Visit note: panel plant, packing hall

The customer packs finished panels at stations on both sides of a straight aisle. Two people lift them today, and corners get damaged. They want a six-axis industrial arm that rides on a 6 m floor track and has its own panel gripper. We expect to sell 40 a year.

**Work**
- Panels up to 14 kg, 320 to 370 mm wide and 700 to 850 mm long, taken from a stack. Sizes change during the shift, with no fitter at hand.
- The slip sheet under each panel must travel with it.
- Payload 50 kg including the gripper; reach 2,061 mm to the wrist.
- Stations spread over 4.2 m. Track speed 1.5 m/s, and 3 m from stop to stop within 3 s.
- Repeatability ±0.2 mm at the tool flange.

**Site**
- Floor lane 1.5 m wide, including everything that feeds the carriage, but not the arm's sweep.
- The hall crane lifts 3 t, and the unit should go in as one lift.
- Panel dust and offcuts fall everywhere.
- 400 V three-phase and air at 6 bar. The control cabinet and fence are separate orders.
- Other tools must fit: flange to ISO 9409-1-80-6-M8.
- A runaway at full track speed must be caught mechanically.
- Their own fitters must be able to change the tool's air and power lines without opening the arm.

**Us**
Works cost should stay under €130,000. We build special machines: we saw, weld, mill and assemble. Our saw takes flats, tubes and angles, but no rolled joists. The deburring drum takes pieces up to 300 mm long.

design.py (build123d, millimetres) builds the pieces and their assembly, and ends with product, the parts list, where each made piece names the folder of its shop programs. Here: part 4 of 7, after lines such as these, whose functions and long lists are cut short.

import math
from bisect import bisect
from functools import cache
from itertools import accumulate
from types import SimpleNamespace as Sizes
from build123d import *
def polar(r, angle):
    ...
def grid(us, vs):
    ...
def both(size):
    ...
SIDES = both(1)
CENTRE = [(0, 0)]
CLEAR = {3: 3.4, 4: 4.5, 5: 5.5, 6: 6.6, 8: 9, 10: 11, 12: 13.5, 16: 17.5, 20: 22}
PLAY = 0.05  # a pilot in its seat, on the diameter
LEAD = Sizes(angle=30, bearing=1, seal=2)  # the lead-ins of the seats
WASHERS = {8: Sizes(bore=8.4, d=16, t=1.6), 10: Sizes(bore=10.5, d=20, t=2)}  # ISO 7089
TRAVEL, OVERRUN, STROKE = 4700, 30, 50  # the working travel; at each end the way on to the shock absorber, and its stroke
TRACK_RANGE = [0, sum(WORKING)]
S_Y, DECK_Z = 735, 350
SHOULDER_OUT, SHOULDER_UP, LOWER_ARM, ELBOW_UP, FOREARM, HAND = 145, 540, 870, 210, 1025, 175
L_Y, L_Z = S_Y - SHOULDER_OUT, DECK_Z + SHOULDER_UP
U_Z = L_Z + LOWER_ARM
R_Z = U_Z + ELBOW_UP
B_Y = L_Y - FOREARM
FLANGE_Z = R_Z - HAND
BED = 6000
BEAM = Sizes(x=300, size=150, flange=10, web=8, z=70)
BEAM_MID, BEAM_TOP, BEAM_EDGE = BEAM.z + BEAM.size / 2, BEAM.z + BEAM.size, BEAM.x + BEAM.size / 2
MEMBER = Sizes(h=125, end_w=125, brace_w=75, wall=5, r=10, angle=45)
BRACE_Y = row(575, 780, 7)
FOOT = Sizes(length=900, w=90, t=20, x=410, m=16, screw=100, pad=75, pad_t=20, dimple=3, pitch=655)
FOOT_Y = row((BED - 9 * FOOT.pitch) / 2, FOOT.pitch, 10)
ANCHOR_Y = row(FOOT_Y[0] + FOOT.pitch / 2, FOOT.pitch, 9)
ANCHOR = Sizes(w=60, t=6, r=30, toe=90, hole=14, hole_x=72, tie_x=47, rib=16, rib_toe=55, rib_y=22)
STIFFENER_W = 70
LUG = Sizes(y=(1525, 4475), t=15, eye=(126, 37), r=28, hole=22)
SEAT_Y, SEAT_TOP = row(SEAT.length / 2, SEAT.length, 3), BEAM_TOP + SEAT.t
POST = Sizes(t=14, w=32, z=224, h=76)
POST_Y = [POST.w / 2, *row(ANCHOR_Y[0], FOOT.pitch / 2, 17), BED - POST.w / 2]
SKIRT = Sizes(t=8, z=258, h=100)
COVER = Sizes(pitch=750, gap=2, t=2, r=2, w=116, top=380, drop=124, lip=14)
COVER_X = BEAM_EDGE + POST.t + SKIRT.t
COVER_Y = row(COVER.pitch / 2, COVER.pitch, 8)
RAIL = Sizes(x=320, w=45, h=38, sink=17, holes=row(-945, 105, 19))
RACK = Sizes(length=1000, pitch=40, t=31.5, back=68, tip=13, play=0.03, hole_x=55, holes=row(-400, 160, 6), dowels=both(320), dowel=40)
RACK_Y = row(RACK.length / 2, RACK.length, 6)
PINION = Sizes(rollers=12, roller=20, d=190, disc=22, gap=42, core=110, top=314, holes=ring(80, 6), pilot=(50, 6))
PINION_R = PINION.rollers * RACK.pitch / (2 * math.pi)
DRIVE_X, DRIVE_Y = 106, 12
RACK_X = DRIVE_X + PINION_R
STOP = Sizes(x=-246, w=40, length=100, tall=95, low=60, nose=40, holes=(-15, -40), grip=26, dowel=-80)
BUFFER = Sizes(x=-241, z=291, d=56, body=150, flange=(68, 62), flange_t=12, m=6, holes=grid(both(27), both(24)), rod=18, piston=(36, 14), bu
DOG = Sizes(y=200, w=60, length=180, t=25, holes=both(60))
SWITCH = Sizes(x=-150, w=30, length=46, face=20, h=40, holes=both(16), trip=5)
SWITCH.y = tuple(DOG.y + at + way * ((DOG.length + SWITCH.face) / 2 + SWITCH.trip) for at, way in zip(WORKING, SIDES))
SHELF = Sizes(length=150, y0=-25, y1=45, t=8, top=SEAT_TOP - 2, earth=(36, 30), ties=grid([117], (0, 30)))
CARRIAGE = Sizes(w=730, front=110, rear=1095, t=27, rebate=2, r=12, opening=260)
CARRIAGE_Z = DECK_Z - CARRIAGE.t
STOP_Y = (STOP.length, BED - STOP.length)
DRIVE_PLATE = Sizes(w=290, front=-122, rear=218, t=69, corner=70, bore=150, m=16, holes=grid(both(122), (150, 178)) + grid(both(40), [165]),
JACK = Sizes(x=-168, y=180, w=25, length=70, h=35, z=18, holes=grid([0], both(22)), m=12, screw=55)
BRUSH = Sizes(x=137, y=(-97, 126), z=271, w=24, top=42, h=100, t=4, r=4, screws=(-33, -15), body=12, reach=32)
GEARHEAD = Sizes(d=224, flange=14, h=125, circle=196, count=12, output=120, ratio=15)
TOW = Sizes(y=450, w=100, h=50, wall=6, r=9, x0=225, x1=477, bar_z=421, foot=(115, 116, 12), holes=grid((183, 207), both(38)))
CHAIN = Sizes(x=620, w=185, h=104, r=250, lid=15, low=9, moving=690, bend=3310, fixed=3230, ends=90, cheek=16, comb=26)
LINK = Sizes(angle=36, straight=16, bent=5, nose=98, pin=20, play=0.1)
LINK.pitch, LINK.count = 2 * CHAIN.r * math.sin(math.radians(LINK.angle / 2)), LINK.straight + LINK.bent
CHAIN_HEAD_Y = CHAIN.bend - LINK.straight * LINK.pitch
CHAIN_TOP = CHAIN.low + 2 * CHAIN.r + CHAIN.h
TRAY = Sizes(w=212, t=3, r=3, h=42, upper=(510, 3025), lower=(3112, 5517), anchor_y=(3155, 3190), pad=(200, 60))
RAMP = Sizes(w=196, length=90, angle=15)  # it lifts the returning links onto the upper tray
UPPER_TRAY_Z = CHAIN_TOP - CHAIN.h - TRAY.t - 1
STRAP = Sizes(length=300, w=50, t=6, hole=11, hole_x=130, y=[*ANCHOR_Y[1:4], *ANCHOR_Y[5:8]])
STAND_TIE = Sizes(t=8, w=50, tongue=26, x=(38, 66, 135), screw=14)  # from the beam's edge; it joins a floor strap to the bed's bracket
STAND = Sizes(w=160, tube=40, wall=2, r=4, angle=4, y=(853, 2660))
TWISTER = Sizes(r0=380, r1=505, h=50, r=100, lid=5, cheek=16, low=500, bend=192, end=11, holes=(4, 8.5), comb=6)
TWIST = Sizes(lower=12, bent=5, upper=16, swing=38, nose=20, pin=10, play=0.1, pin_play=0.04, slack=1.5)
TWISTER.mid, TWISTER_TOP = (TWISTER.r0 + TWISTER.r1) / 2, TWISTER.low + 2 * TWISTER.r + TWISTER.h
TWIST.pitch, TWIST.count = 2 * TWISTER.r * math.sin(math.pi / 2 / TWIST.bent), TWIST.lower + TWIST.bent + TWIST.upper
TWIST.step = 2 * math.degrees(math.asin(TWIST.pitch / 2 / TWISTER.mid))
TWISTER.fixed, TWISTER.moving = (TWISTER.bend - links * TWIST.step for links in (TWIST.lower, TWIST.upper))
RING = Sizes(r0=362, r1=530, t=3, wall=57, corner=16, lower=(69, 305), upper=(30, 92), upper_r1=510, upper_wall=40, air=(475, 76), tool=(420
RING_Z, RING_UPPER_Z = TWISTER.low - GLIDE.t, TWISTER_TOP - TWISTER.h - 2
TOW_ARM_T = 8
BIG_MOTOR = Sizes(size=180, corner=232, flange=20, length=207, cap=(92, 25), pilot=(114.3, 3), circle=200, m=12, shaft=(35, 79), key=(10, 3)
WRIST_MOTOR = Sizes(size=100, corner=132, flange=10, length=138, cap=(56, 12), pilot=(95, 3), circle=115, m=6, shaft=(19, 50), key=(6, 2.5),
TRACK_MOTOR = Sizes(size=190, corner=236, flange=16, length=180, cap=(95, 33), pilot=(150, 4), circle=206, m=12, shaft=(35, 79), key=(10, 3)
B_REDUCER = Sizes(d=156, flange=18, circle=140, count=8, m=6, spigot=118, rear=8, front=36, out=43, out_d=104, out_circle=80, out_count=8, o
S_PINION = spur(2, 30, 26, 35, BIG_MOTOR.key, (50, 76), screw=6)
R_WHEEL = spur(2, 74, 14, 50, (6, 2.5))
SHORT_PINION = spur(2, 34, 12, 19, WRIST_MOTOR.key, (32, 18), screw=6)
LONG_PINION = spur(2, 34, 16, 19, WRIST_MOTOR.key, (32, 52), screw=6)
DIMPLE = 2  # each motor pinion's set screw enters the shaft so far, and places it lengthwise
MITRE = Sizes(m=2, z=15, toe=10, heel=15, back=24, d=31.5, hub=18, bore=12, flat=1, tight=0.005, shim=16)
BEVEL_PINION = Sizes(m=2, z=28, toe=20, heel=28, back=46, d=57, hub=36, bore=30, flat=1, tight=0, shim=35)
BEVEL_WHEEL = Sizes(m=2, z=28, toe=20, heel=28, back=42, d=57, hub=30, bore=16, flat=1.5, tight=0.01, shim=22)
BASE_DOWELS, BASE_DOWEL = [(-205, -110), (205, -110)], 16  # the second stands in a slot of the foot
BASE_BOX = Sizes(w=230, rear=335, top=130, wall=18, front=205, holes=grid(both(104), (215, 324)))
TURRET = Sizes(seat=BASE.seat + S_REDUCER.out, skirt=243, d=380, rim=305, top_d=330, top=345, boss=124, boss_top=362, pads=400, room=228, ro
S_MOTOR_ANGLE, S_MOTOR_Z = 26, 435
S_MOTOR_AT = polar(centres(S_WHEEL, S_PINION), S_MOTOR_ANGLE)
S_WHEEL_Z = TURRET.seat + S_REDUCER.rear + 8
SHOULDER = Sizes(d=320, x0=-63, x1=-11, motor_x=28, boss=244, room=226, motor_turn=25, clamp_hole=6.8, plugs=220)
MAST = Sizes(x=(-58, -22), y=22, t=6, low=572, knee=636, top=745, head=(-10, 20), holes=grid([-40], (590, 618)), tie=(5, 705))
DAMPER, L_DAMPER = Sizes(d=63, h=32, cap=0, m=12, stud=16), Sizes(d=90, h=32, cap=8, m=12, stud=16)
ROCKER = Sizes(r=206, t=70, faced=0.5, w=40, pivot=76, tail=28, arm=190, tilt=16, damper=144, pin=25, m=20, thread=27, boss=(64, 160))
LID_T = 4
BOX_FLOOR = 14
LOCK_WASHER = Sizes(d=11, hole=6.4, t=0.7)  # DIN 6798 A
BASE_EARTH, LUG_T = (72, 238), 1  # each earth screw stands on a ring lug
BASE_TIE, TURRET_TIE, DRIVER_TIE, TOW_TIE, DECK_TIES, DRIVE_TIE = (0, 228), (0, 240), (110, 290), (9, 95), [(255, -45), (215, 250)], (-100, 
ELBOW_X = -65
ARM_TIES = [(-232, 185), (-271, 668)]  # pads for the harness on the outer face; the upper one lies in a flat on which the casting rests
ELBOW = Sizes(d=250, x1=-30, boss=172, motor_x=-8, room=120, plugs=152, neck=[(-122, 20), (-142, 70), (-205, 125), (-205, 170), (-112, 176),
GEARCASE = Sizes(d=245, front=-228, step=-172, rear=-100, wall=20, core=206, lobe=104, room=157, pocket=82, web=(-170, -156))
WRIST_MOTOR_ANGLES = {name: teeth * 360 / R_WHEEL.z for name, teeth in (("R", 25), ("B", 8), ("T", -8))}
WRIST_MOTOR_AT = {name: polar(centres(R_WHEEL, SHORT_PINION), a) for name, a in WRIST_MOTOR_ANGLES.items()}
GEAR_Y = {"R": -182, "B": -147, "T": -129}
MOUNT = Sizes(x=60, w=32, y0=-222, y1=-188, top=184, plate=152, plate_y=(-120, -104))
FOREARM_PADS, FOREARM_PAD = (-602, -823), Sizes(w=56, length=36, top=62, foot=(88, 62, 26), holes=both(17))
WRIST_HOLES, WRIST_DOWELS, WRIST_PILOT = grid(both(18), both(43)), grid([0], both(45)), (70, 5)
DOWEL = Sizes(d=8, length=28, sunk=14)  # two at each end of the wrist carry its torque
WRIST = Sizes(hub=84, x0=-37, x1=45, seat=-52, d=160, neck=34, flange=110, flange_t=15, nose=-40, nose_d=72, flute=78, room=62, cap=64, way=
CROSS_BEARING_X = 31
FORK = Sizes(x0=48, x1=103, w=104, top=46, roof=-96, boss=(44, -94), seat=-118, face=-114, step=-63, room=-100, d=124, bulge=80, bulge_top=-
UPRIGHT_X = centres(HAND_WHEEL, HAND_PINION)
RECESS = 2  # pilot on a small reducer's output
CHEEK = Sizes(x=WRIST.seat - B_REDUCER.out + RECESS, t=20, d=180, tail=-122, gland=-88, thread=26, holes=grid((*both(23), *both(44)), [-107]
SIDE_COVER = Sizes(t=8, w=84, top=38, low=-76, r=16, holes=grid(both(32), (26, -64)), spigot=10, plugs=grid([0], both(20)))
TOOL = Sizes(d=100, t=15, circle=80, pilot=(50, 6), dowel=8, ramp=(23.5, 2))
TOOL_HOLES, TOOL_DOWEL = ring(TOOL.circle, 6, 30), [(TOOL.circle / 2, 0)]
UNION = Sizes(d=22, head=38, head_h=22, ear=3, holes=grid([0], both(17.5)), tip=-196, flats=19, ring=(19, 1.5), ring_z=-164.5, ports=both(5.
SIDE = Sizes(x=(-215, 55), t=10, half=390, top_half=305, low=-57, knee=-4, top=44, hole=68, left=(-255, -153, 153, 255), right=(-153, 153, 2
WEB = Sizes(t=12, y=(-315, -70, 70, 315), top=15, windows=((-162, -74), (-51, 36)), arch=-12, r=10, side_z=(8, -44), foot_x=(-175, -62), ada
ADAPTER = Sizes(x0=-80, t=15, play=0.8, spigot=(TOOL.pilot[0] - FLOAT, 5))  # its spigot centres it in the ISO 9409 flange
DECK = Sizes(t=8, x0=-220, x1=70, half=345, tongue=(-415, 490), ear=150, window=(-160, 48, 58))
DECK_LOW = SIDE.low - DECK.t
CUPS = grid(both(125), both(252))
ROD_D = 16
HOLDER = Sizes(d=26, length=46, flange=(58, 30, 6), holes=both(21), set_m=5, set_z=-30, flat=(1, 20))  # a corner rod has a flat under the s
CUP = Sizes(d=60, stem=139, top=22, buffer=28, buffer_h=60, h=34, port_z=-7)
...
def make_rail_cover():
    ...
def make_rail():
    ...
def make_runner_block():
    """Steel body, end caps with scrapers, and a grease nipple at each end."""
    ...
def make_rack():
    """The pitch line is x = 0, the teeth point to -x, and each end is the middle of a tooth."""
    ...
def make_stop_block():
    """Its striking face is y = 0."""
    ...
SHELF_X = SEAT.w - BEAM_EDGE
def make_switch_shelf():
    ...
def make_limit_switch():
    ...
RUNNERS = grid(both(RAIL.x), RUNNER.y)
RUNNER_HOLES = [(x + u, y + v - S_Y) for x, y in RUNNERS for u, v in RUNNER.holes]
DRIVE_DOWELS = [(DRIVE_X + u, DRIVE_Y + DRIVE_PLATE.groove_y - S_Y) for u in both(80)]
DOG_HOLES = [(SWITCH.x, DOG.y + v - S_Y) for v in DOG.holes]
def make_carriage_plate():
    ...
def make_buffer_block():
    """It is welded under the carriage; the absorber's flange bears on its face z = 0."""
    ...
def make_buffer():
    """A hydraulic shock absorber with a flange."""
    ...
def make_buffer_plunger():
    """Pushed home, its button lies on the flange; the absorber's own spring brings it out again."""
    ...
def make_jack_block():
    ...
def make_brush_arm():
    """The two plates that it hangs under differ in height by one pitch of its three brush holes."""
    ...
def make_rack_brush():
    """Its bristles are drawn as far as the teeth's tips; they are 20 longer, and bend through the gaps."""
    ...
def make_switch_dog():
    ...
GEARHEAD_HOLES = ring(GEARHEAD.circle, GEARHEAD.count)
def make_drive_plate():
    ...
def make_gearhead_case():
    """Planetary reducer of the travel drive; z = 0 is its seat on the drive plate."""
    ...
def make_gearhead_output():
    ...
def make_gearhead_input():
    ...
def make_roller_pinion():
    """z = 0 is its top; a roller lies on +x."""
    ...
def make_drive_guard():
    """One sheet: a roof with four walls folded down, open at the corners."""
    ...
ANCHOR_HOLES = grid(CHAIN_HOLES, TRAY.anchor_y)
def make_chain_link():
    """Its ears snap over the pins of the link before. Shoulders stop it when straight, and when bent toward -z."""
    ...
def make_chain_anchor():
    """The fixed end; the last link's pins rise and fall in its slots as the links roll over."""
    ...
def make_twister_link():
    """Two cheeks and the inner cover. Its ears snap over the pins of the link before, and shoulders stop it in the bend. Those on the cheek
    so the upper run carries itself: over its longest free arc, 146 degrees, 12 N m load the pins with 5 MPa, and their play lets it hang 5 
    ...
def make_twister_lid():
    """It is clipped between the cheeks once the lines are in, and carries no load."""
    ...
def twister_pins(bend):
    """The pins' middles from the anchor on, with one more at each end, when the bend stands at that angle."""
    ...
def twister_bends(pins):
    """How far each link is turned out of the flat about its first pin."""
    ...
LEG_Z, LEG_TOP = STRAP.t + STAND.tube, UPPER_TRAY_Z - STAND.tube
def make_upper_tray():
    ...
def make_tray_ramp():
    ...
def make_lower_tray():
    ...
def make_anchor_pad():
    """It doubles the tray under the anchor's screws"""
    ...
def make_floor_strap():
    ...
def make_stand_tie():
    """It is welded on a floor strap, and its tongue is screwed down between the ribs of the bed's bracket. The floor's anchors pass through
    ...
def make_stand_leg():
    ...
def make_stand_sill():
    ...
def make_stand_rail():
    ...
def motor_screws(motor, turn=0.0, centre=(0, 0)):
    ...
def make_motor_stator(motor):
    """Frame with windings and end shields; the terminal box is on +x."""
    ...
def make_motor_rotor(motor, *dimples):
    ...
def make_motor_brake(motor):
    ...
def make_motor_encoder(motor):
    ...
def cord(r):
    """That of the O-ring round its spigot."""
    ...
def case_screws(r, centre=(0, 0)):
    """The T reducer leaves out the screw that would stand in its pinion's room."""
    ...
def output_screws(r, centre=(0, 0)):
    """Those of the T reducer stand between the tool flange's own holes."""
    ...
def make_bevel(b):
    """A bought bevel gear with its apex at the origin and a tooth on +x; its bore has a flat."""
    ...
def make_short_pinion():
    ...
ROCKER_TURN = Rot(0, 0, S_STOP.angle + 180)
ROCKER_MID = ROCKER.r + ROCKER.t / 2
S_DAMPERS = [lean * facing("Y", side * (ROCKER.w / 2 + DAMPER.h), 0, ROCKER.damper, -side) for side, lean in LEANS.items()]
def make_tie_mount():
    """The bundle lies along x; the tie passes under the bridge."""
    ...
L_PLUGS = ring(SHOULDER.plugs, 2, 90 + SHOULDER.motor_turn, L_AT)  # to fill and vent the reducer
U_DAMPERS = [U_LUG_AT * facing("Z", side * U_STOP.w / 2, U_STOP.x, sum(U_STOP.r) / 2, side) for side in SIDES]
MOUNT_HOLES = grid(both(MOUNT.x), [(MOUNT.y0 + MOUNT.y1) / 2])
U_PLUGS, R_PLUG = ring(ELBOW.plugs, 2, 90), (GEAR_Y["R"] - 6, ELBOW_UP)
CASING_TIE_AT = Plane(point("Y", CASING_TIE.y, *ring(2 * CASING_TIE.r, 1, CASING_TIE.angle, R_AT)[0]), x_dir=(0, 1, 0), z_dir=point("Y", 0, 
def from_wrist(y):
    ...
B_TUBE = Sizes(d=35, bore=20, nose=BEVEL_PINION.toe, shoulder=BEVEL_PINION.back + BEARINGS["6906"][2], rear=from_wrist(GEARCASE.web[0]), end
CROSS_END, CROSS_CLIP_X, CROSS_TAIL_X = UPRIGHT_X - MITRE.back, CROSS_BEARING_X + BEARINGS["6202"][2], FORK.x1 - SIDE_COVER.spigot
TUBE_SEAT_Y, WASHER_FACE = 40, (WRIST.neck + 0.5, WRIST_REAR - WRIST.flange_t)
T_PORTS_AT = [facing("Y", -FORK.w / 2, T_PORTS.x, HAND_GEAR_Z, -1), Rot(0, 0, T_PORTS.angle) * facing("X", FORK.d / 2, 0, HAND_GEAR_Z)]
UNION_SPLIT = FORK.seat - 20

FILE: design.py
def make_union_rotor():
    """An O-ring seals it in the tool flange, and the gripper's adapter turns it by its flats."""
    d, (_, cord) = UNION.d - PLAY, UNION.ring
    low, high = (UNION.ring_z + z for z in both(0.7 * cord))
    with BuildPart() as part:
        turned("Z", stepped([(d, UNION.tip, low), (UNION.d - 1.6 * cord, low, high), (d, high, UNION_SPLIT - 0.5), (12, UNION_SPLIT - 0.5, UNION_SPLIT + 20.05), (16, UNION_SPLIT + 20.05, UNION_SPLIT + 30)]))
        for side in SIDES:
            block(*both(d), side * UNION.flats / 2, side * d, UNION.tip, ADAPTER.spigot[1] + 0.5 - HAND, CUT)
    return part.part


# ======== Gripper; pieces at its ends are drawn for the rear one
WEB_X = (SIDE.x[0] + SIDE.t, SIDE.x[1])
SIDE_HOLES = grid(WEB.y, WEB.side_z)
DECK_HOLES = grid(WEB.foot_x, WEB.y)
ADAPTER_Y = WEB.y[2] - WEB.t / 2
ADAPTER_HOLES = grid(WEB.adapter_x, [-ADAPTER.t / 2])
LONG_HOLES = [(LONG_CYLINDER.x, end * (LONG_CYLINDER.y + v)) for end in SIDES for v in RODLESS.holes]
BUSH_HOLES = grid([GUIDE.x + u for u in GUIDE.holes], both(GUIDE.y))
VALVE_HOLES = grid([VALVES.x + u for u in VALVES.holes], [VALVES.y])
HOSE_TIE_HOLES = grid(HOSE_TIES.x.values(), both(HOSE_TIES.y))
CUP_HOLDER_HOLES = [(x, y + v) for x, y in CUPS for v in HOLDER.holes]
SLIDER_Y, SLIDER_X = (middle + (c.inward - c.outward) / 2 for c, middle in ((LONG_CYLINDER, LONG_CYLINDER.y), (CROSS_CYLINDER, CROSS_CYLINDER.x)))
JAW_SLIDER_HOLES = grid([LONG_CYLINDER.x], [SLIDER_Y + v for v in RODLESS.face_holes])
JAW_CROSS_HOLES = grid([CROSS_CYLINDER.x + u for u in RODLESS.holes], [CROSS_CYLINDER.y + RODLESS.h / 2])
SUPPORT_HOLES = grid([GUIDE.x + u for u in GUIDE.holes], [GUIDE.support_y])
ROD_PLATE_HOLES = grid([SLIDER_X + u for u in RODLESS.side_holes[2:]], [CROSS_CYLINDER.y + RODLESS.h + RODLESS.slider_t / 2])
ROD_TOP = JAW_Z + 4
ARM_Z = ROD_TOP - ROD.length - CLAMP.arm


def side_plate(holes, spares=()):
    s = SIDE
    outline = shape([(-s.half, s.low), (s.half, s.low), (s.half, s.knee), (s.top_half, s.top), (-s.top_half, s.top), (-s.half, s.knee)], 2)
    return plate("X", outline, 0, s.t, [(s.hole, grid(holes, [s.knee])), (CLEAR[6], [*SIDE_HOLES, *spares])])


def make_left_side_plate():
    return side_plate(SIDE.left)


def make_right_side_plate():
    return side_plate(SIDE.right, SIDE.spares)


def web_outline():
    with BuildSketch() as sketch:
        add(oblong(*WEB_X, SIDE.low, WEB.top))
        for x0, x1 in WEB.windows:
            add(oblong(x0, x1, SIDE.low - 20, WEB.arch - 4, WEB.r), mode=CUT)
    return sketch.sketch


def make_cross_web():
    with BuildPart() as part:
        add(plate("Y", web_outline(), *both(WEB.t / 2), [(CLEAR[8], ADAPTER_HOLES)]))
        for x, depth in zip(WEB_X, (13, -13)):
            tapped("X", 6, x, depth, grid([0], WEB.side_z))
        tapped("Z", 6, SIDE.low, 15, grid(WEB.foot_x, [0]))
    return part.part


def adapter_outline():
    with BuildSketch() as sketch:
        add(oblong(ADAPTER.x0, WEB_X[1] - 0.5, *both(ADAPTER_Y)))
        add(oblong(*both(UNION.d / 2 + 3), *both((UNION.flats + ADAPTER.play) / 2), 5), mode=CUT)
    return sketch.sketch


def make_wrist_adapter():
    d, h = ADAPTER.spigot
    with BuildPart() as part:
        add(plate("Z", adapter_outline(), -ADAPTER.t, h, [(CLEAR[8], TOOL_HOLES)]))
        dowel_slot("Z", TOOL.dowel, -ADAPTER.t, h, *TOOL_DOWEL)
        turned("Z", [(d, 0), (5 * d, 0), (5 * d, h), (d, h)], mode=CUT)
        lead_in("Z", d, h, -LEAD.bearing, outside=True)
        for side in SIDES:
            tapped("Y", 8, side * ADAPTER_Y, -side * 16, ADAPTER_HOLES)
    return part.part


def make_gripper_deck():
    d, (x0, x1, half) = DECK, DECK.window
    ear = lambda y: [(d.x1, y - 55, 12), (d.ear, y - 36, 12), (d.ear, y + 36, 12), (d.x1, y + 55, 12)]
    tongue = LONG_CYLINDER.x - 28
    corners = [(d.x0, -d.half), (tongue, -d.half, 8), (tongue, d.tongue[0]), (d.x1, d.tongue[0]), *ear(CUPS[0][1]), *ear(CUPS[1][1]), (d.x1, d.tongue[1]), (tongue, d.tongue[1]), (tongue, d.half, 8), (d.x0, d.half)]
    with BuildPart() as part:
        add(plate("Z", shape(corners, 4), -d.t, 0, [(HOLDER.d + 0.5, CUPS), (CLEAR[6], DECK_HOLES + LONG_HOLES), (5, CUP_HOLDER_HOLES + BUSH_HOLES + VALVE_HOLES), (6, HOSE_TIE_HOLES)]))
        prism("Z", oblong(x0, x1, -half, half, 12), -d.t, 0, CUT)
    return part.part


def holder_holes(x):
    return grid([x + u for u in HOLDER.holes], [ROD.y])

def make_jaw_plate():
    x, rod, near, far = LONG_CYLINDER.x, ROD.x[0], CROSS_CYLINDER.y - 8, CROSS_CYLINDER.y + RODLESS.h - 2
    corners = [(rod - 34, near), (x - 22, near, 8), (x - 22, SLIDER_Y - 58), (x + 22, SLIDER_Y - 58), (x + 22, far), (rod + 34, far, 8), (rod + 34, ROD.y + 22), (rod - 34, ROD.y + 22)]
    return plate("Z", shape(corners, 5), *both(DECK.t / 2), [(HOLDER.d + 0.5, [(rod, ROD.y)]), (CLEAR[6], JAW_SLIDER_HOLES + JAW_CROSS_HOLES), (5, holder_holes(rod) + SUPPORT_HOLES)])


SENSOR_HOLES = grid([SENSOR_ARM.x], SENSOR_ARM.holes)


def make_rod_plate():
    rod, near = ROD.x[1], CROSS_CYLINDER.y + RODLESS.h
    corners = [(SLIDER_X, near), (rod + 8, near), (rod + 34, ROD.y - 30), (rod + 34, ROD.y + 22), (rod - 40, ROD.y + 22), (rod - 80, near + 38, 10), (SLIDER_X, near + 38)]
    return plate("Z", shape(corners, 5), *both(DECK.t / 2), [(HOLDER.d + 0.5, [(rod, ROD.y)]), (CLEAR[5], ROD_PLATE_HOLES), (5, holder_holes(rod)), (4, SENSOR_HOLES)])


def make_rodless_barrel(unit):
    """An electric cylinder with its motor's box. It runs along y, hangs under z = 0, and its slider rides underneath."""
    c, (w, y0, y1, z0, z1) = RODLESS, unit.motor
    chamber = (c.slider + unit.inward + unit.outward) / 2
    with BuildPart() as part:
        prism("Y", oblong(*both(c.w / 2), -c.h, 0, 3), *both(c.length / 2))
        for x, z in grid(both(c.w / 2), (-8, 8 - c.h)):
            block(x - 3, x + 3, *both(c.length / 2 - c.cap), z - 2, z + 2, CUT)
        for seam in both(c.length / 2 - c.cap):
            prism("Y", Pos(0, -c.h / 2) * hollow(c.w + 2, c.h + 2, 2, 4), seam - 0.5, seam + 0.5, CUT)
        prism("Y", oblong(*both(w / 2), z0, z1, 3), y0, y1)
        bore("Y", c.nut + 0.1, -chamber, chamber, [(0, -c.h / 2 - 3)])
        block(*both(3.05), -chamber, chamber, -c.h, -c.h / 2, CUT)
        bore("Z", 6, -7.5, 0, grid([0], c.holes))
        for side in SIDES:
            bore("X", 6, side * c.w / 2, side * (c.w / 2 - 8.5), grid(c.holes, [-c.h / 2]))
    return part.part


def make_rodless_slider():
    c = RODLESS
    face = -c.h - c.slider_t
    with BuildPart() as part:
        block(*both(c.w / 2), *both(c.slider / 2), face, -c.h - 0.05)
        block(*both(3), *both(c.slider / 2), face + 1, -c.h / 2)
        barrel("Y", c.nut, *both(c.slider / 2), [(0, -c.h / 2 - 3)])
        bore("Z", 6, face, face + 11, grid([0], c.face_holes))
        for side in SIDES:
            bore("X", 5, side * c.w / 2, side * (c.w / 2 - 11), grid(c.side_holes, [face + c.slider_t / 2]))
    return part.part


def make_rod_holder():
    """Flanged shaft holder; the flange lies on z = 0 along x, and the set screw enters from +y."""
    length, w, t = HOLDER.flange
    with BuildSketch() as flange:
        SlotOverall(length, w)
    with BuildPart() as part:
        prism("Z", flange.sketch, 0, t)
        barrel("Z", HOLDER.d, t - HOLDER.length, 0)
        bore("Z", ROD_D + PLAY, -HOLDER.length, t)
        bore("Z", CLEAR[5], 0, t, grid(HOLDER.holes, [0]))
        bore("Y", HOLDER.set_m, 0, HOLDER.d, [(0, HOLDER.set_z)])
    return part.part


ROD_FLAT = [ROD.length + JAW_Z - ROD_TOP + HOLDER.set_z + z for z in both(HOLDER.flat[1] / 2)]


def make_corner_rod():
    with BuildPart() as part:
        turned("Z", stepped([(ROD_D, 0, ROD.length)]))
        block(*both(ROD_D), ROD_D / 2 - HOLDER.flat[0], ROD_D, *ROD_FLAT, CUT)
        tapped("Z", 8, 0, 18, CENTRE)
    return part.part


def clamp_holes(x):
    return grid([x + u for u in CLAMP.holes], [CLAMP.y])


def clamp_arm(rod, x):
    half = CLAMP.w / 2
    corners = [(rod - half, ROD.y + half), (rod - half, ROD.y - half), (x - half, CLAMP.y - 15), (x + half, CLAMP.y - 15), (x + half, CLAMP.y + 15), (rod + half, ROD.y + half)]
    outline = oblong(x - half, x + half, CLAMP.y - 15, ROD.y + half, 4) if rod == x else shape(corners, 4)
    return plate("Z", outline, *both(CLAMP.arm / 2), [(CLEAR[8], [(rod, ROD.y)]), (CLEAR[4], clamp_holes(x))])


def make_long_clamp_arm():
    return clamp_arm(ROD.x[0], CLAMP.x[0])


def make_short_clamp_arm():
    return clamp_arm(ROD.x[1], CLAMP.x[1])


RAM_AT = [(0, -CLAMP.tall_y)]
CLAMP_JAW_HOLES = [(u, v - CLAMP.tall_y) for u, v in FINGER.jaw_holes]


def ram_section(gap=0.0):
    w, depth = CLAMP.ram
    return oblong(*both(w / 2 + gap), *both(depth / 2 + gap), 1)


def make_edge_clamp():
    """A bought air clamp: one block hangs under its arm and takes the hose, the other guides the ram."""
    c, x = CLAMP, CLAMP.w / 2
    with BuildPart() as part:
        prism("Z", oblong(-x, x, -16, 16, 3), -48, 0)
        prism("Z", oblong(-x, x, -c.tall_y - 18, -c.tall_y + 18, 3), -c.low, 30)
        block(-8, 8, -c.tall_y, 0, -30, -12)
        prism("Z", Pos(0, -c.tall_y) * ram_section(PLAY), -c.low, -9.5, CUT)
        bore("Z", 6.1, -10, 0, RAM_AT)
        bore("Z", c.piston + 0.1, 0, c.stroke + 10.5, RAM_AT)
        bore("Z", 4, -9, 0, grid(c.holes, [0]))
        bore("Z", 3, -c.low, 7 - c.low, CLAMP_JAW_HOLES)
    return part.part


def make_clamp_ram():
    """Its spring draws it up until the finger meets the jaw; air pushes it down. z = 0 is the underside of the clamp's arm."""
    c, tip = CLAMP, -CLAMP.low - FINGER.t
    with BuildPart() as part:
        prism("Z", ram_section(), tip, -10)
        barrel("Z", 6, -10, c.stroke)
        barrel("Z", c.piston, c.stroke, c.stroke + 10)
        bore("Z", 3, tip, tip + 7, FINGER.holes)
    return part.part


def make_clamp_jaw():
    """The fixed blade; the ram passes through it."""
    right = [(-14, 18), (14, 18), (26, FINGER.w / 2), (FINGER.length, FINGER.w / 2)]
    with BuildPart() as part:
        add(plate("Z", shape(right + [(u, -v) for u, v in right[::-1]], 3), -FINGER.t, 0, [(CLEAR[3], FINGER.jaw_holes)]))
        prism("Z", ram_section(0.5), -FINGER.t, 0, CUT)
    return part.part


def make_clamp_finger():
    return plate("Z", oblong(-11, FINGER.length, *both(FINGER.w / 2), 3), -FINGER.t, 0, [(CLEAR[3], FINGER.holes)])


def make_cup_stem():
    """Level compensator with a side port near its top, z = 0."""
    c, low = CUP, -CUP.stem - CUP.buffer_h
    with BuildPart() as part:
        turned("Z", stepped([(12, low - 8, low), (c.buffer - 8, low, low + 6), (c.buffer, low + 6, -c.stem), (ROD_D, -c.stem, 0)]))
        bore("Z", 5, low - 8, c.port_z + 3)
        bore("Y", 4, -ROD_D, 0, [(0, c.port_z)])
    return part.part


def make_suction_cup():
    d, h = CUP.d, CUP.h
    outside = [(12, 0), (d - 18, 0), (d - 12, -8, 2), (d - 26, -13, 2), (d - 8, -20, 2), (d - 24, -26, 2), (d, -h)]
    with BuildPart() as part:
        turned("Z", [*outside, (d - 5, -h), (d - 32, -27), (d - 18, -20), (d - 34, -13), (d - 28, -8), (12, -8)])
    return part.part


def make_guide_bush():
    g = GUIDE
    with BuildPart() as part:
        prism("Y", oblong(*both(g.w / 2), -2 * g.axis, 0, 3), *both(g.length / 2))
        bore("Y", ROD_D + PLAY, *both(g.length), [(0, -g.axis)])
        bore("Z", CLEAR[5], -2 * g.axis, 0, grid(g.holes, [0]))
    return part.part


def make_guide_rod():
    with BuildPart() as part:
        turned("Z", stepped([(ROD_D, 0, GUIDE.rod)]))
        tapped("Z", 8, 0, 14, CENTRE)
    return part.part


GUIDE_Z = DECK_LOW - GUIDE.axis


def support_outline():
    right = [(GUIDE.w / 2, 0), (GUIDE.w / 2, 8), (9.5, 8, 3.2), (9.5, GUIDE_Z - JAW_Z + 11)]
    return shape(right + [(-u, *rest) for u, *rest in right[::-1]])


def make_rod_support():
    """The rod's screw has play in it, so that the rod lines up with its bush."""
    with BuildPart() as part:
        prism("Y", support_outline(), *both(GUIDE.support / 2))
        bore("Y", CLEAR[8], *both(GUIDE.support), [(0, GUIDE_Z - JAW_Z)])
        bore("Z", CLEAR[5], 0, 8, grid(GUIDE.holes, [0]))
    return part.part


SENSOR_KNEE = (-SENSOR_ARM.y[1], SENSOR_ARM.t)
SENSOR_WAY = polar(1, 180 + SENSOR_ARM.angle)
SENSOR_PATH = [(-SENSOR_ARM.y[0], SENSOR_ARM.t), SENSOR_KNEE, tuple(k + SENSOR_ARM.length * w for k, w in zip(SENSOR_KNEE, SENSOR_WAY))]
SENSOR_FACE = Plane((0, *SENSOR_KNEE), x_dir=(0, *SENSOR_WAY), z_dir=(0, SENSOR_WAY[1], -SENSOR_WAY[0])).location
SENSOR_SCREWS = grid(SENSOR_ARM.sensor_at, [0])


def make_sensor_arm():
    s = SENSOR_ARM
    with BuildPart() as part:
        prism("X", folded(SENSOR_PATH, s.t, s.r), *both(s.w / 2))
        bore("Z", CLEAR[4], 0, s.t, grid([0], [-y for y in s.holes]))
        with Locations(*places("Z", -s.t, SENSOR_SCREWS, frame=SENSOR_FACE)):
            Cylinder(CLEAR[3] / 2, s.t, align=FOOTED, mode=CUT)
    return part.part


def make_panel_sensor():
    """It lies on the back of its arm, and looks square away from it through its lens: inward and down, across the cups' plane 390 from the flange's axis."""
    first, last = SENSOR_ARM.sensor_at
    with BuildPart() as part:
        prism("Z", oblong(first - 8, last + 6, -8, 22, 2), -14, 0)
        barrel("Z", 12, -16, -14, [SENSOR_ARM.lens])
        bore("Z", 3, -8, 0, SENSOR_SCREWS)
    return part.part


def make_valve_block():
    v = VALVES
    with BuildPart() as part:
        Box(v.w, v.length, 14, align=FOOTED)
        with GridLocations(16, 0, 6, 1):
            Box(15, v.length, v.h, align=FOOTED)
        bore("Z", CLEAR[5], 0, 14, grid(v.holes, [0]))
    return part.part


# ======== Assembly
S_FRAME, L_FRAME, U_FRAME = Pos(0, S_Y, DECK_Z), Pos(0, L_Y, L_Z), Pos(0, L_Y, U_Z)
R_FRAME, B_FRAME, HAND_FRAME = Pos(0, L_Y, R_Z), Pos(0, B_Y, R_Z), Pos(0, B_Y, FLANGE_Z)
DRIVE_FRAME, RING_FRAME, TWISTER_FRAME = Pos(DRIVE_X, DRIVE_Y, DECK_Z), Pos(0, S_Y, RING_Z), Pos(0, S_Y, (TWISTER.low + TWISTER_TOP) / 2)
HERE, HALF_TURN = Location(), Rot(0, 0, 180)
ENDS = {"front": -1, "rear": 1}
COPIES, BODIES, SCREWS = {}, {"frame": []}, {}


def put(name, body, piece, *spots):
    """Places copies of a piece, and notes the body that carries them."""
    for spot in spots:
        COPIES.setdefault(name, []).append(spot)
        BODIES.setdefault(body, []).append(f"{name}-{len(COPIES[name])}")
    return [spot * piece for spot in spots]


def screw(name, body, m, length, *spots):
    SCREWS[name] = (m, length)
    return put(name, body, make_cap_screw(m, length), *spots)


def sided(x, ys, z):
    """Places on the right beam, and the same turned round on the left one."""
    return [Pos(side * x, y, z) * Rot(0, 0, 90 - 90 * side) for side in SIDES for y in ys]


def meshed(pinion, toward):
    """The turn of a pinion that puts a gap on the tooth of a wheel which points at it."""
    return toward + 180 + 180 / pinion.z


def flipped(end, z):
    """A flat piece drawn for the rear end, turned over for the front one."""
    return HAND_FRAME * Pos(0, 0, z) * Rot(90 - 90 * end, 0, 0)


def at_end(end, spots):
    return [(x, end * y) for x, y in spots]


def long_cylinder(end, y):
    return HAND_FRAME * Pos(LONG_CYLINDER.x, end * y, DECK_LOW) * Rot(0, 0, 90 - 90 * end)


def cross_cylinder(end, x):
    return HAND_FRAME * Plane((x, end * CROSS_CYLINDER.y, JAW_Z - DECK.t - RODLESS.w / 2), x_dir=(0, 0, -end), z_dir=(0, -end, 0)).location


def corner(end, side, y, z):
    return HAND_FRAME * Pos((ROD.x if y == ROD.y else CLAMP.x)[side], end * y, z) * Rot(0, 0, 90 - 90 * end)


def set_screw_in(holder):
    return holder * facing("Y", ROD_D / 2 + HOLDER.set_m, 0, HOLDER.set_z)


def between_pins(a, b):
    """The place of the twister link whose pins point at a and b."""
    flat = [Vector(*polar(TWISTER.mid, angle), -TWISTER.r) for angle in (0, TWIST.step)]
    drawn, placed = (Plane((0, 0, 0), x_dir=p, z_dir=p.cross(q)).location for p, q in (flat, (a, b)))
    return TWISTER_FRAME * placed * drawn.inverse()


PINION_TURN = math.degrees((DRIVE_Y - RACK.pitch / 2) / -PINION_R)
GEARHEAD_AT = DRIVE_FRAME * Pos(0, 0, DRIVE_PLATE.t)
TRACK_MOTOR_AT = GEARHEAD_AT * Pos(0, 0, GEARHEAD.h) * HALF_TURN
ROLLER_PINION_AT = Pos(DRIVE_X, DRIVE_Y, PINION.top) * Rot(0, 0, PINION_TURN)
S_REDUCER_AT = S_FRAME * facing("Z", TURRET.seat, way=-1)
L_REDUCER_AT = L_FRAME * facing("X", SHOULDER.x0, way=-1)
U_REDUCER_AT = U_FRAME * facing("X", ELBOW_X, way=-1)
R_REDUCER_AT = R_FRAME * facing("Y", GEARCASE.front, way=-1)
B_REDUCER_AT = B_FRAME * facing("X", WRIST.seat, way=-1)
T_REDUCER_AT = B_FRAME * facing("Z", FORK.seat, way=-1)
S_MOTOR = S_FRAME * facing("Z", S_MOTOR_Z, *S_MOTOR_AT, turn=90)
L_MOTOR = L_FRAME * facing("X", SHOULDER.motor_x, turn=90 + SHOULDER.motor_turn)
U_MOTOR = U_FRAME * facing("X", ELBOW.motor_x)
WRIST_MOTORS = {n: R_FRAME * facing("Y", GEARCASE.rear, *at, turn=270 if n == "R" else 180) for n, at in WRIST_MOTOR_AT.items()}
WRIST_TURNS = {n: meshed(SHORT_PINION, a) for n, a in WRIST_MOTOR_ANGLES.items()}
ROTORS = {"S": S_FRAME * facing("Z", S_MOTOR_Z, *S_MOTOR_AT, turn=meshed(S_PINION, S_MOTOR_ANGLE)), **{n: R_FRAME * facing("Y", GEARCASE.rear, *at, turn=WRIST_TURNS[n]) for n, at in WRIST_MOTOR_AT.items()}}
S_WHEEL_AT = S_FRAME * facing("Z", S_WHEEL_Z, turn=S_MOTOR_ANGLE)
R_WHEEL_AT = R_FRAME * facing("Y", GEAR_Y["R"] - R_WHEEL.face / 2, turn=WRIST_MOTOR_ANGLES["R"])
S_PINION_AT = S_FRAME * facing("Z", S_WHEEL_Z - 2, *S_MOTOR_AT, turn=meshed(S_PINION, S_MOTOR_ANGLE))
MOTOR_PINIONS = {"S": (S_PINION, S_PINION_AT), **{n: (g, ROTORS[n] * Pos(0, 0, GEAR_Y[n] - GEARCASE.rear) * Rot(turn, 0, 0) * Pos(0, 0, -g.face / 2)) for n, g, turn in (("R", LONG_PINION, 0), ("B", SHORT_PINION, 0), ("T", SHORT_PINION, 180))}}
HUB_SCREW = 8
DIMPLES = {n: at * facing("Y", g.bore / 2 - DIMPLE, 0, g.screw_z) for n, (g, at) in MOTOR_PINIONS.items()}
B_TUBE_AT = T_SHAFT_AT = B_FRAME * facing("Y", 0)
B_WHEEL_TURN = 180 / BEVEL_WHEEL.z
B_BEVEL_AT, CROSS_AT = B_FRAME * facing("X", 0, way=-1, turn=B_WHEEL_TURN), B_FRAME * facing("X", 0, turn=180 / MITRE.z)
UPRIGHT_AT = B_FRAME * facing("Z", 0, UPRIGHT_X, 0, -1, 90)
TURNED_OVER = Rot(180, 0, 0)
MITRES = {"T shaft": ("T shaft", T_SHAFT_AT), "Inner cross": ("cross shaft", CROSS_AT), "Outer cross": ("cross shaft", CROSS_AT * Pos(0, 0, UPRIGHT_X) * TURNED_OVER), "Upright": ("upright shaft", UPRIGHT_AT)}
BEARING_SEATS = {  # size, place, body of the inner ring, body of the outer ring
    "B front": ("6906", B_TUBE_AT * Pos(0, 0, BEVEL_PINION.back), "B tube", "forearm"),
    "B rear": ("6906", B_TUBE_AT * Pos(0, 0, B_TUBE.rear), "B tube", "casing"),
    "T front": ("NKIB5901", T_SHAFT_AT * Pos(0, 0, MITRE.back), "T shaft", "B tube"),
    "T rear": ("6001", T_SHAFT_AT * Pos(0, 0, from_wrist(GEARCASE.rear - GEARCASE.wall)), "T shaft", "casing"),
    "Cross inner": ("6202", CROSS_AT * Pos(0, 0, CROSS_BEARING_X), "cross shaft", "forearm"),
    "Cross outer": ("608", CROSS_AT * Pos(0, 0, CROSS_TAIL_X), "cross shaft", "fork"),
    "Fork": ("6809", CROSS_AT * Pos(0, 0, FORK.x0), "forearm", "fork"),
    "Upright top": ("6203", UPRIGHT_AT * Pos(0, 0, -FORK.bearings[0]), "upright shaft", "fork"),
    "Upright low": ("6203", UPRIGHT_AT * Pos(0, 0, -FORK.bearings[1]), "upright shaft", "fork"),
}


def bearing(name, inner):
    size, spot, *bodies = BEARING_SEATS[name]
    return put(f"{name} bearing {'inner' if inner else 'outer'}", bodies[not inner], make_bearing_ring(size, inner), spot)


def geared_rotor(axis, motor):
    return put(f"{axis} rotor", f"{axis} rotor", make_motor_rotor(motor, ROTORS[axis].inverse() * DIMPLES[axis]), ROTORS[axis])


def case_bolts(name, body, reducer, at, length):
    seat = reducer.flange - (reducer.m + 1) * reducer.sunk
    return screw(name, body, reducer.m, length, *places("Z", seat, case_screws(reducer), frame=at))


def washers(name, body, m, seats):
    return put(name, body, make_washer(m), *seats)


def on_washers(name, body, m, length, seats):
    return screw(name, body, m, length, *[seat * Pos(0, 0, WASHERS[m].t) for seat in seats])


def output_bolts(name, body, reducer, at, grip, length):
    return screw(name, body, reducer.out_m, length, *places("Z", reducer.out + grip, output_screws(reducer), frame=at))


def motor_bolts(name, body, motor, at, length):
    return screw(name, body, motor.m, length, *places("Z", motor.flange, motor_screws(motor), frame=at))


def o_ring(name, body, reducer, at):
    return put(name, body, make_o_ring(reducer.spigot, cord(reducer)), at * Pos(0, 0, 0.4 * cord(reducer)))


JAWS = [(f"{name} jaw", f"{name} side", end) for name, end in ENDS.items()]
CORNERS = [(bodies[side], end, side) for *bodies, end in JAWS for side in (0, 1)]
RAMS = [(f"clamp {k}", body, HAND_FRAME * Pos(CLAMP.x[side], end * (CLAMP.y - CLAMP.tall_y), ARM_Z) * Rot(0, 0, 180 * side)) for k, (body, end, side) in enumerate(CORNERS, 1)]
NOSE_CAP_AT = B_FRAME * facing("Y", WRIST.nose, way=-1)
GREASE_PLUGS = [*[("turret", at) for at in places("X", SHOULDER.motor_x, L_PLUGS, frame=S_FRAME)],
                *[("casing", at) for at in places("X", ELBOW.motor_x, U_PLUGS, frame=U_FRAME) + places("X", GEARCASE.d / 2 - 0.5, [R_PLUG], frame=U_FRAME)], ("forearm", NOSE_CAP_AT * Pos(0, 0, 4)),
                ("forearm", B_FRAME * Pos(*WRIST.vent, WRIST.hub / 2 - 0.5)), *[("fork", B_FRAME * port * Pos(0, 0, -0.5)) for port in T_PORTS_AT],
                *[("fork", at) for at in places("X", FORK.x1 + SIDE_COVER.t, SIDE_COVER.plugs, frame=B_FRAME)]]
WASHER_SEATS = {"Wrist": places("Y", WASHER_FACE[1], WRIST_HOLES, -1, B_FRAME), "B output": places("Z", B_REDUCER.out + CHEEK.t - RECESS, output_screws(B_REDUCER), frame=B_REDUCER_AT),
                "Cheek": places("X", CHEEK.x - CHEEK.t, CHEEK.holes, -1, B_FRAME), "Tool": places("Z", -ADAPTER.t, TOOL_HOLES, -1, HAND_FRAME)}
CUP_HOLDERS = [HAND_FRAME * Pos(x, y, SIDE.low) * Rot(0, 0, math.copysign(90, -x)) for x, y in CUPS]
SENSOR_ARM_AT = HAND_FRAME * Pos(SENSOR_ARM.x, 0, JAW_Z)
LID_TOP = BASE_BOX.top + LID_T
TIES = {  # body and place of each tie mount
    "tow": ("carriage", Pos(TOW.x1 - TOW.h / 2, TOW.y, TOW.bar_z + TOW.h) * facing("Y", TOW.w / 2, *TOW_TIE, turn=180)),
    **{name: ("carriage", S_FRAME * facing("Z", 0, *at, turn=90)) for name, at in zip(("deck", "crank"), DECK_TIES)},
    "drive": ("carriage", DRIVE_FRAME * facing("Z", DRIVE_PLATE.t, *DRIVE_TIE, turn=-90)),
    "base": ("carriage", S_FRAME * facing("Z", BOX_FLOOR, *BASE_TIE, turn=-90)),
    "mast": ("turret", S_FRAME * facing("Y", MAST.y + MAST.t, *MAST.tie, turn=90)),
    "turret": ("turret", S_FRAME * facing("Z", TURRET.pads + TOW_ARM_T, *TURRET_TIE, turn=180)),
    "driver": ("turret", S_FRAME * facing("Z", TURRET.pads + TOW_ARM_T, *DRIVER_TIE, turn=180)),
    "arm low": ("lower arm", L_FRAME * facing("X", ARM_TIES[0][0], 0, ARM_TIES[0][1], -1, 90)),
    "arm high": ("lower arm", L_FRAME * facing("X", ARM_TIES[1][0], 0, ARM_TIES[1][1], -1, 90)),
    "casing": ("casing", U_FRAME * CASING_TIE_AT),
    "post": ("casing", R_FRAME * facing("Z", MOUNT.top, *MOUNT_HOLES[0], turn=-90)),
    "forearm": ("forearm", R_FRAME * facing("Z", FOREARM_PAD.top, FOREARM_PAD.holes[0], FOREARM_PADS[1], turn=-90)),
    **{f"{name} {kind}": ("hand", HAND_FRAME * facing("Z", SIDE.low, x, end * HOSE_TIES.y, turn=90 * end)) for name, end in ENDS.items() for kind, x in HOSE_TIES.x.items()},
    **{name: ("frame", Pos(SHELF_X, SWITCH.y[k], 0) * facing("Z", SHELF.top, *SHELF.ties[n])) for name, k, n in (("switch 1", 0, 0), ("switch 2", 1, 0), ("earth", 1, 1))},
}
LINK_BENDS = [0] * LINK.straight + [LINK.angle / 2] + [LINK.angle] * (LINK.bent - 1)
LINKS_AT = list(accumulate(LINK_BENDS, lambda at, bend: at * Pos(0, LINK.pitch, 0) * Rot(-bend, 0, 0), initial=Pos(CHAIN.x, CHAIN_HEAD_Y - LINK.pitch, CHAIN_TOP - CHAIN.h / 2)))[1:]
EARTHS = {"frame": Pos(SHELF_X, SWITCH.y[1], SHELF.top) * Pos(*SHELF.earth), "carriage": S_FRAME * Pos(*BASE_EARTH, BOX_FLOOR)}
GLAND_AT = B_FRAME * facing("X", CHEEK.x - CHEEK.t, 0, CHEEK.gland, -1)
BUFFERS_AT = [facing("Y", y - at - way * (BUFFER.flange_t + BUFFER.button[1]), BUFFER.x, BUFFER.z, way, 90 + 90 * way) for y, at, way in zip(STOP_Y, TRACK_RANGE, SIDES)]
PLUNGERS = [(f"{name} plunger", at, out) for name, at, out in zip(ENDS, BUFFERS_AT, (0, STROKE))]
STOPS_AT = [Pos(STOP.x, STOP_Y[0], SEAT_TOP), Pos(STOP.x, STOP_Y[1], SEAT_TOP) * HALF_TURN]
JACK_AT = DRIVE_FRAME * Pos(JACK.x, JACK.y, 0)
BRUSH_ARMS_AT = [Pos(BRUSH.x, y, z) for y, z in zip(BRUSH.y, (DECK_Z, CARRIAGE_Z))]
TWISTER_PINS = twister_pins(TWISTER.bend)
TWISTER_BENDS = twister_bends(TWISTER_PINS)
*TWISTER_LINKS_AT, TWISTER_HEAD_AT = map(between_pins, TWISTER_PINS[1:], TWISTER_PINS[2:])
TWISTER_ANCHOR_AT = TWISTER_FRAME * Rot(0, 0, TWISTER.fixed)
AIR_BULKHEAD_AT, TOOL_SOCKET_AT = (RING_FRAME * Rot(0, 0, angle) * Pos(r, 0, 0) * Rot(0, 0, 105) for r, angle in (RING.air, RING.tool))
ROCKER_AT = S_FRAME * ROCKER_TURN * Pos(ROCKER_MID, 0, ROCKER.pivot)
DAMPERS = [(body, frame * seat) for body, frame, seats in (("carriage", S_FRAME, S_DAMPERS), ("lower arm", L_FRAME, U_DAMPERS)) for seat in seats]

if __name__ == "__main__":
    wrist_motor, big_motor = ([make(unit) for make in (make_motor_stator, make_motor_brake, make_motor_encoder)] for unit in (WRIST_MOTOR, BIG_MOTOR))
    short_pinion, mitre, holder, slider, twister_link, twister_lid, damper = make_short_pinion(), make_bevel(MITRE), make_rod_holder(), make_rodless_slider(), make_twister_link(), make_twister_lid(), make_damper(DAMPER)
    cross_barrel, plunger = make_rodless_barrel(CROSS_CYLINDER), make_buffer_plunger()
    jaw_plate, rod_plate, corner_rod, clamp, finger = make_jaw_plate(), make_rod_plate(), make_corner_rod(), make_edge_clamp(), make_clamp_finger()
    long_arm, short_arm, guide_rod, support = make_long_clamp_arm(), make_short_clamp_arm(), make_guide_rod(), make_rod_support()
    tie_mount, chain_link, lock_washer, clamp_ram, clamp_jaw = make_tie_mount(), make_chain_link(), make_lock_washer(), make_clamp_ram(), make_clamp_jaw()
    assembly = Compound(children=[
        *put("Level pad", "frame", make_level_pad(), *sided(FOOT.x, FOOT_Y, 0)),  # Level pad
        *put("Foot bar", "frame", make_foot_bar(), *places("Z", BEAM.z - FOOT.t, grid([0], FOOT_Y))),  # Foot bar
        *put("Level screw", "frame", make_hex_screw(FOOT.m, FOOT.screw), *sided(FOOT.x, FOOT_Y, FOOT.pad_t - FOOT.dimple + FOOT.screw)),  # Level screw
        *put("Lock nut", "frame", make_lock_nut(FOOT.m), *sided(FOOT.x, FOOT_Y, BEAM.z)),  # Lock nut
        *put("Beam flange", "frame", make_beam_flange(), *sided(BEAM.x, [BED / 2], BEAM.z), *sided(BEAM.x, [BED / 2], BEAM_TOP - BEAM.flange)),  # Beam flange
        *put("Beam web", "frame", make_beam_web(), *sided(BEAM.x, [BED / 2], BEAM_MID)),  # Beam web
        *put("Stiffener", "frame", make_stiffener(), *sided(BEAM.x + (BEAM.web + STIFFENER_W) / 2, ANCHOR_Y, BEAM_MID)),  # Stiffener
        *put("Lifting lug", "frame", make_lifting_lug(), *sided(BEAM.x + BEAM.web / 2, LUG.y, BEAM_MID)),  # Lifting lug

        *put("End member", "frame", make_end_member(), *places("Z", BEAM_MID, grid([0], (MEMBER.end_w / 2, BED - MEMBER.end_w / 2)))),  # End member
        *put("Brace", "frame", make_brace(), *[Pos(0, y, BEAM_MID) * Rot(180 * (k % 2), 0, 0) * Rot(0, 0, MEMBER.angle) for k, y in enumerate(BRACE_Y)]),  # Brace
        *put("Left seat", "frame", make_left_seat(), *places("Z", BEAM_TOP, grid([-BEAM.x], SEAT_Y))),  # Left seat
        *put("Right seat", "frame", make_right_seat(), *places("Z", BEAM_TOP, grid([BEAM.x], SEAT_Y))),  # Right seat
        *put("Anchor strap", "frame", make_anchor_strap(), *sided(BEAM_EDGE, ANCHOR_Y, 0)),  # Anchor strap
        *put("Anchor rib", "frame", make_anchor_rib(), *sided(BEAM_EDGE, [y + v for y in ANCHOR_Y for v in both(ANCHOR.rib_y)], 0)),  # Anchor rib
        *put("Cover post", "frame", make_cover_post(), *sided(BEAM_EDGE, POST_Y, POST.z)),  # Cover post
        *put("Skirt plate", "frame", make_skirt_plate(), *sided(BEAM_EDGE + POST.t, SEAT_Y, SKIRT.z)),  # Skirt plate
        *put("Rail cover", "frame", make_rail_cover(), *sided(COVER_X, COVER_Y, COVER.top)),  # Rail cover
        *screw("Cover screw", "frame", 5, 8, *[p for cover in sided(COVER_X, COVER_Y, COVER.top) for p in places("X", COVER.t, COVER_HOLES, frame=cover)]),  # Cover screw
        *put("Rail", "frame", make_rail(), *sided(RAIL.x, SEAT_Y, SEAT_TOP)),  # Rail
        *screw("Rail screw", "frame", 12, 40, *sided(RAIL.x, [y + v for y in SEAT_Y for v in RAIL.holes], SEAT_TOP + RAIL.h - RAIL.sink)),  # Rail screw
        *put("Rack", "frame", make_rack(), *places("Z", SEAT_TOP, grid([RACK_X], RACK_Y))),  # Rack
        *screw("Rack screw", "frame", 10, 35, *places("Z", SEAT_TOP + RACK.t - 11.5, grid([RACK_X + RACK.hole_x], [y + v for y in RACK_Y for v in RACK.holes]))),  # Rack screw
        *put("Rack dowel", "frame", make_dowel(DOWEL.d, RACK.dowel), *places("Z", SEAT_TOP - DOWEL.sunk, grid([RACK_X + RACK.hole_x], [y + v for y in RACK_Y for v in RACK.dowels]))),  # Rack dowel
        *put("Stop dowel", "frame", make_dowel(BASE_DOWEL, 40), *[at * Pos(0, STOP.dowel, -20) for at in STOPS_AT]),  # Stop dowel
        *put("Stop block", "frame", make_stop_block(), *STOPS_AT),  # Stop block
        *screw("Stop screw", "frame", 12, 45, *[at * Pos(0, v, STOP.grip) for at in STOPS_AT for v in STOP.holes]),  # Stop screw
        *put("Switch shelf", "frame", make_switch_shelf(), *places("Z", SHELF.top, grid([SHELF_X], SWITCH.y))),  # Switch shelf
        *put("Limit switch", "frame", make_limit_switch(), *places("Z", SHELF.top, grid([SWITCH.x], SWITCH.y))),  # Limit switch
        *[p for body, at in EARTHS.items() for p in put("Earth lock washer", body, lock_washer, at)],  # Earth lock washer
        *[p for body, at in EARTHS.items() for p in screw("Earth screw", body, 6, 10, at * Pos(0, 0, LOCK_WASHER.t + LUG_T))],  # Earth screw
        *screw("Switch screw", "frame", 5, 16, *places("Z", SHELF.top + 8, grid([SWITCH.x], [y + v for y in SWITCH.y for v in SWITCH.holes]))),  # Switch screw
        *put("Floor strap", "frame", make_floor_strap(), *places("Z", 0, grid([CHAIN.x], STRAP.y))),  # Floor strap
        *put("Stand tie", "frame", make_stand_tie(), *places("Z", STRAP.t, grid([BEAM_EDGE], STRAP.y))),  # Stand tie
        *screw("Stand tie screw", "frame", 6, STAND_TIE.screw, *places("Z", STRAP.t + STAND_TIE.t, grid([BEAM_EDGE + ANCHOR.tie_x], STRAP.y))),  # Stand tie screw
        *put("Stand rail", "frame", make_stand_rail(), *[Pos(CHAIN.x + side * STAND.w / 2, sum(STAND.y) / 2, z) * Rot(0, 0, 90 + 90 * side) * turn for z, turn in ((STRAP.t, HERE), (UPPER_TRAY_Z, TURNED_OVER)) for side in SIDES]),  # Stand rail
        *put("Stand sill", "frame", make_stand_sill(), *[Pos(CHAIN.x, y, z) for z in (LEG_Z - STAND.tube / 2, LEG_TOP + STAND.tube / 2) for y in STAND.y]),  # Stand sill
        *put("Stand leg", "frame", make_stand_leg(), *places("Z", LEG_Z, grid([CHAIN.x + u for u in both((STAND.w - STAND.tube) / 2)], STAND.y))),  # Stand leg
        *put("Upper tray", "frame", make_upper_tray(), Pos(CHAIN.x, 0, UPPER_TRAY_Z)),  # Upper tray
        *put("Tray ramp", "frame", make_tray_ramp(), Pos(CHAIN.x, TRAY.upper[1], UPPER_TRAY_Z) * Rot(-RAMP.angle, 0, 0)),  # Tray ramp
        *put("Anchor pad", "frame", make_anchor_pad(), Pos(CHAIN.x, 0, 0)),  # Anchor pad
        *put("Lower tray", "frame", make_lower_tray(), Pos(CHAIN.x, 0, STRAP.t)),  # Lower tray
        *put("Chain anchor", "frame", make_chain_anchor(), Pos(CHAIN.x, 0, CHAIN.low)),  # Chain anchor
        *screw("Chain anchor screw", "frame", 6, 16, *places("Z", CHAIN.low + 8, ANCHOR_HOLES, frame=Pos(CHAIN.x, 0, 0))),  # Chain anchor screw
        *put("Runner block", "carriage", make_runner_block(), *places("Z", SEAT_TOP, RUNNERS)),  # Runner block
        *put("Carriage plate", "carriage", make_carriage_plate(), S_FRAME),  # Carriage plate
        *screw("Runner screw", "carriage", 12, 40, *places("Z", 0, RUNNER_HOLES, frame=S_FRAME)),  # Runner screw
        *put("Buffer block", "carriage", make_buffer_block(), *BUFFERS_AT),  # Buffer block
        *put("Buffer", "carriage", make_buffer(), *BUFFERS_AT),  # Buffer
        *[p for body, at, out in PLUNGERS for p in put("Buffer plunger", body, plunger, at * Pos(0, 0, out))],  # Buffer plunger
        *screw("Buffer screw", "carriage", BUFFER.m, 25, *[p for at in BUFFERS_AT for p in places("Z", BUFFER.flange_t, BUFFER.holes, frame=at)]),  # Buffer screw
        *put("Switch dog", "carriage", make_switch_dog(), Pos(SWITCH.x, DOG.y, CARRIAGE_Z)),  # Switch dog
        *screw("Dog screw", "carriage", 8, 30, *places("Z", 9 - CARRIAGE.t - DOG.t, DOG_HOLES, -1, S_FRAME)),  # Dog screw
        *put("Drive plate", "carriage", make_drive_plate(), DRIVE_FRAME),  # Drive plate
        *screw("Drive plate screw", "carriage", DRIVE_PLATE.m, 90, *places("Z", DRIVE_PLATE.t, DRIVE_PLATE.holes, frame=DRIVE_FRAME)),  # Drive plate screw
        *put("Drive dowel", "carriage", make_dowel(*DRIVE_PLATE.dowel), *places("Z", -20, DRIVE_DOWELS, frame=S_FRAME)),  # Drive dowel
        *put("Jack block", "carriage", make_jack_block(), JACK_AT),  # Jack block
        *screw("Jack block screw", "carriage", 10, 55, *places("Z", JACK.h, JACK.holes, frame=JACK_AT)),  # Jack block screw
        *put("Jack screw", "carriage", make_hex_screw(JACK.m, JACK.screw), DRIVE_FRAME * facing("X", -DRIVE_PLATE.w / 2 - JACK.screw, JACK.y, JACK.z, -1)),  # Jack screw
        *put("Jack nut", "carriage", make_lock_nut(JACK.m), JACK_AT * facing("X", -JACK.w / 2, 0, JACK.z, -1)),  # Jack nut
        *put("Brush arm", "carriage", make_brush_arm(), *BRUSH_ARMS_AT),  # Brush arm
        *screw("Brush arm screw", "carriage", 5, 12, *[p for at in BRUSH_ARMS_AT for p in places("Z", -BRUSH.t, grid(BRUSH.screws, [0]), -1, at)]),  # Brush arm screw
        *put("Rack brush", "carriage", make_rack_brush(), *[Pos(BRUSH.x, y, BRUSH.z) for y in BRUSH.y]),  # Rack brush
        *screw("Brush screw", "carriage", 4, 10, *places("X", BRUSH.x - BRUSH.t, grid(BRUSH.y, [BRUSH.z + v for v in both(CARRIAGE.t / 2)]), -1)),  # Brush screw
        *put("Gearhead case", "carriage", make_gearhead_case(), GEARHEAD_AT),  # Gearhead case
        *put("Gearhead output", "pinion", make_gearhead_output(), GEARHEAD_AT * Rot(0, 0, PINION_TURN)),  # Gearhead output
        *put("Gearhead input", "track rotor", make_gearhead_input(), GEARHEAD_AT * HALF_TURN),  # Gearhead input
        *screw("Gearhead screw", "carriage", 10, 35, *places("Z", GEARHEAD.flange, GEARHEAD_HOLES, frame=GEARHEAD_AT)),  # Gearhead screw
        *put("Roller pinion", "pinion", make_roller_pinion(), ROLLER_PINION_AT),  # Roller pinion
        *screw("Pinion screw", "pinion", 12, 100, *places("Z", 14 - 2 * PINION.disc - PINION.gap, PINION.holes, -1, ROLLER_PINION_AT)),  # Pinion screw
        *put("Track motor", "carriage", make_motor_stator(TRACK_MOTOR), TRACK_MOTOR_AT),  # Track motor
        *put("Track rotor", "track rotor", make_motor_rotor(TRACK_MOTOR), TRACK_MOTOR_AT),  # Track rotor
        *put("Track brake", "carriage", make_motor_brake(TRACK_MOTOR), TRACK_MOTOR_AT),  # Track brake
        *put("Track encoder", "carriage", make_motor_encoder(TRACK_MOTOR), TRACK_MOTOR_AT),  # Track encoder
        *motor_bolts("Track motor screw", "carriage", TRACK_MOTOR, TRACK_MOTOR_AT, 35),  # Track motor screw
        *put("Drive guard", "carriage", make_drive_guard(), DRIVE_FRAME),  # Drive guard
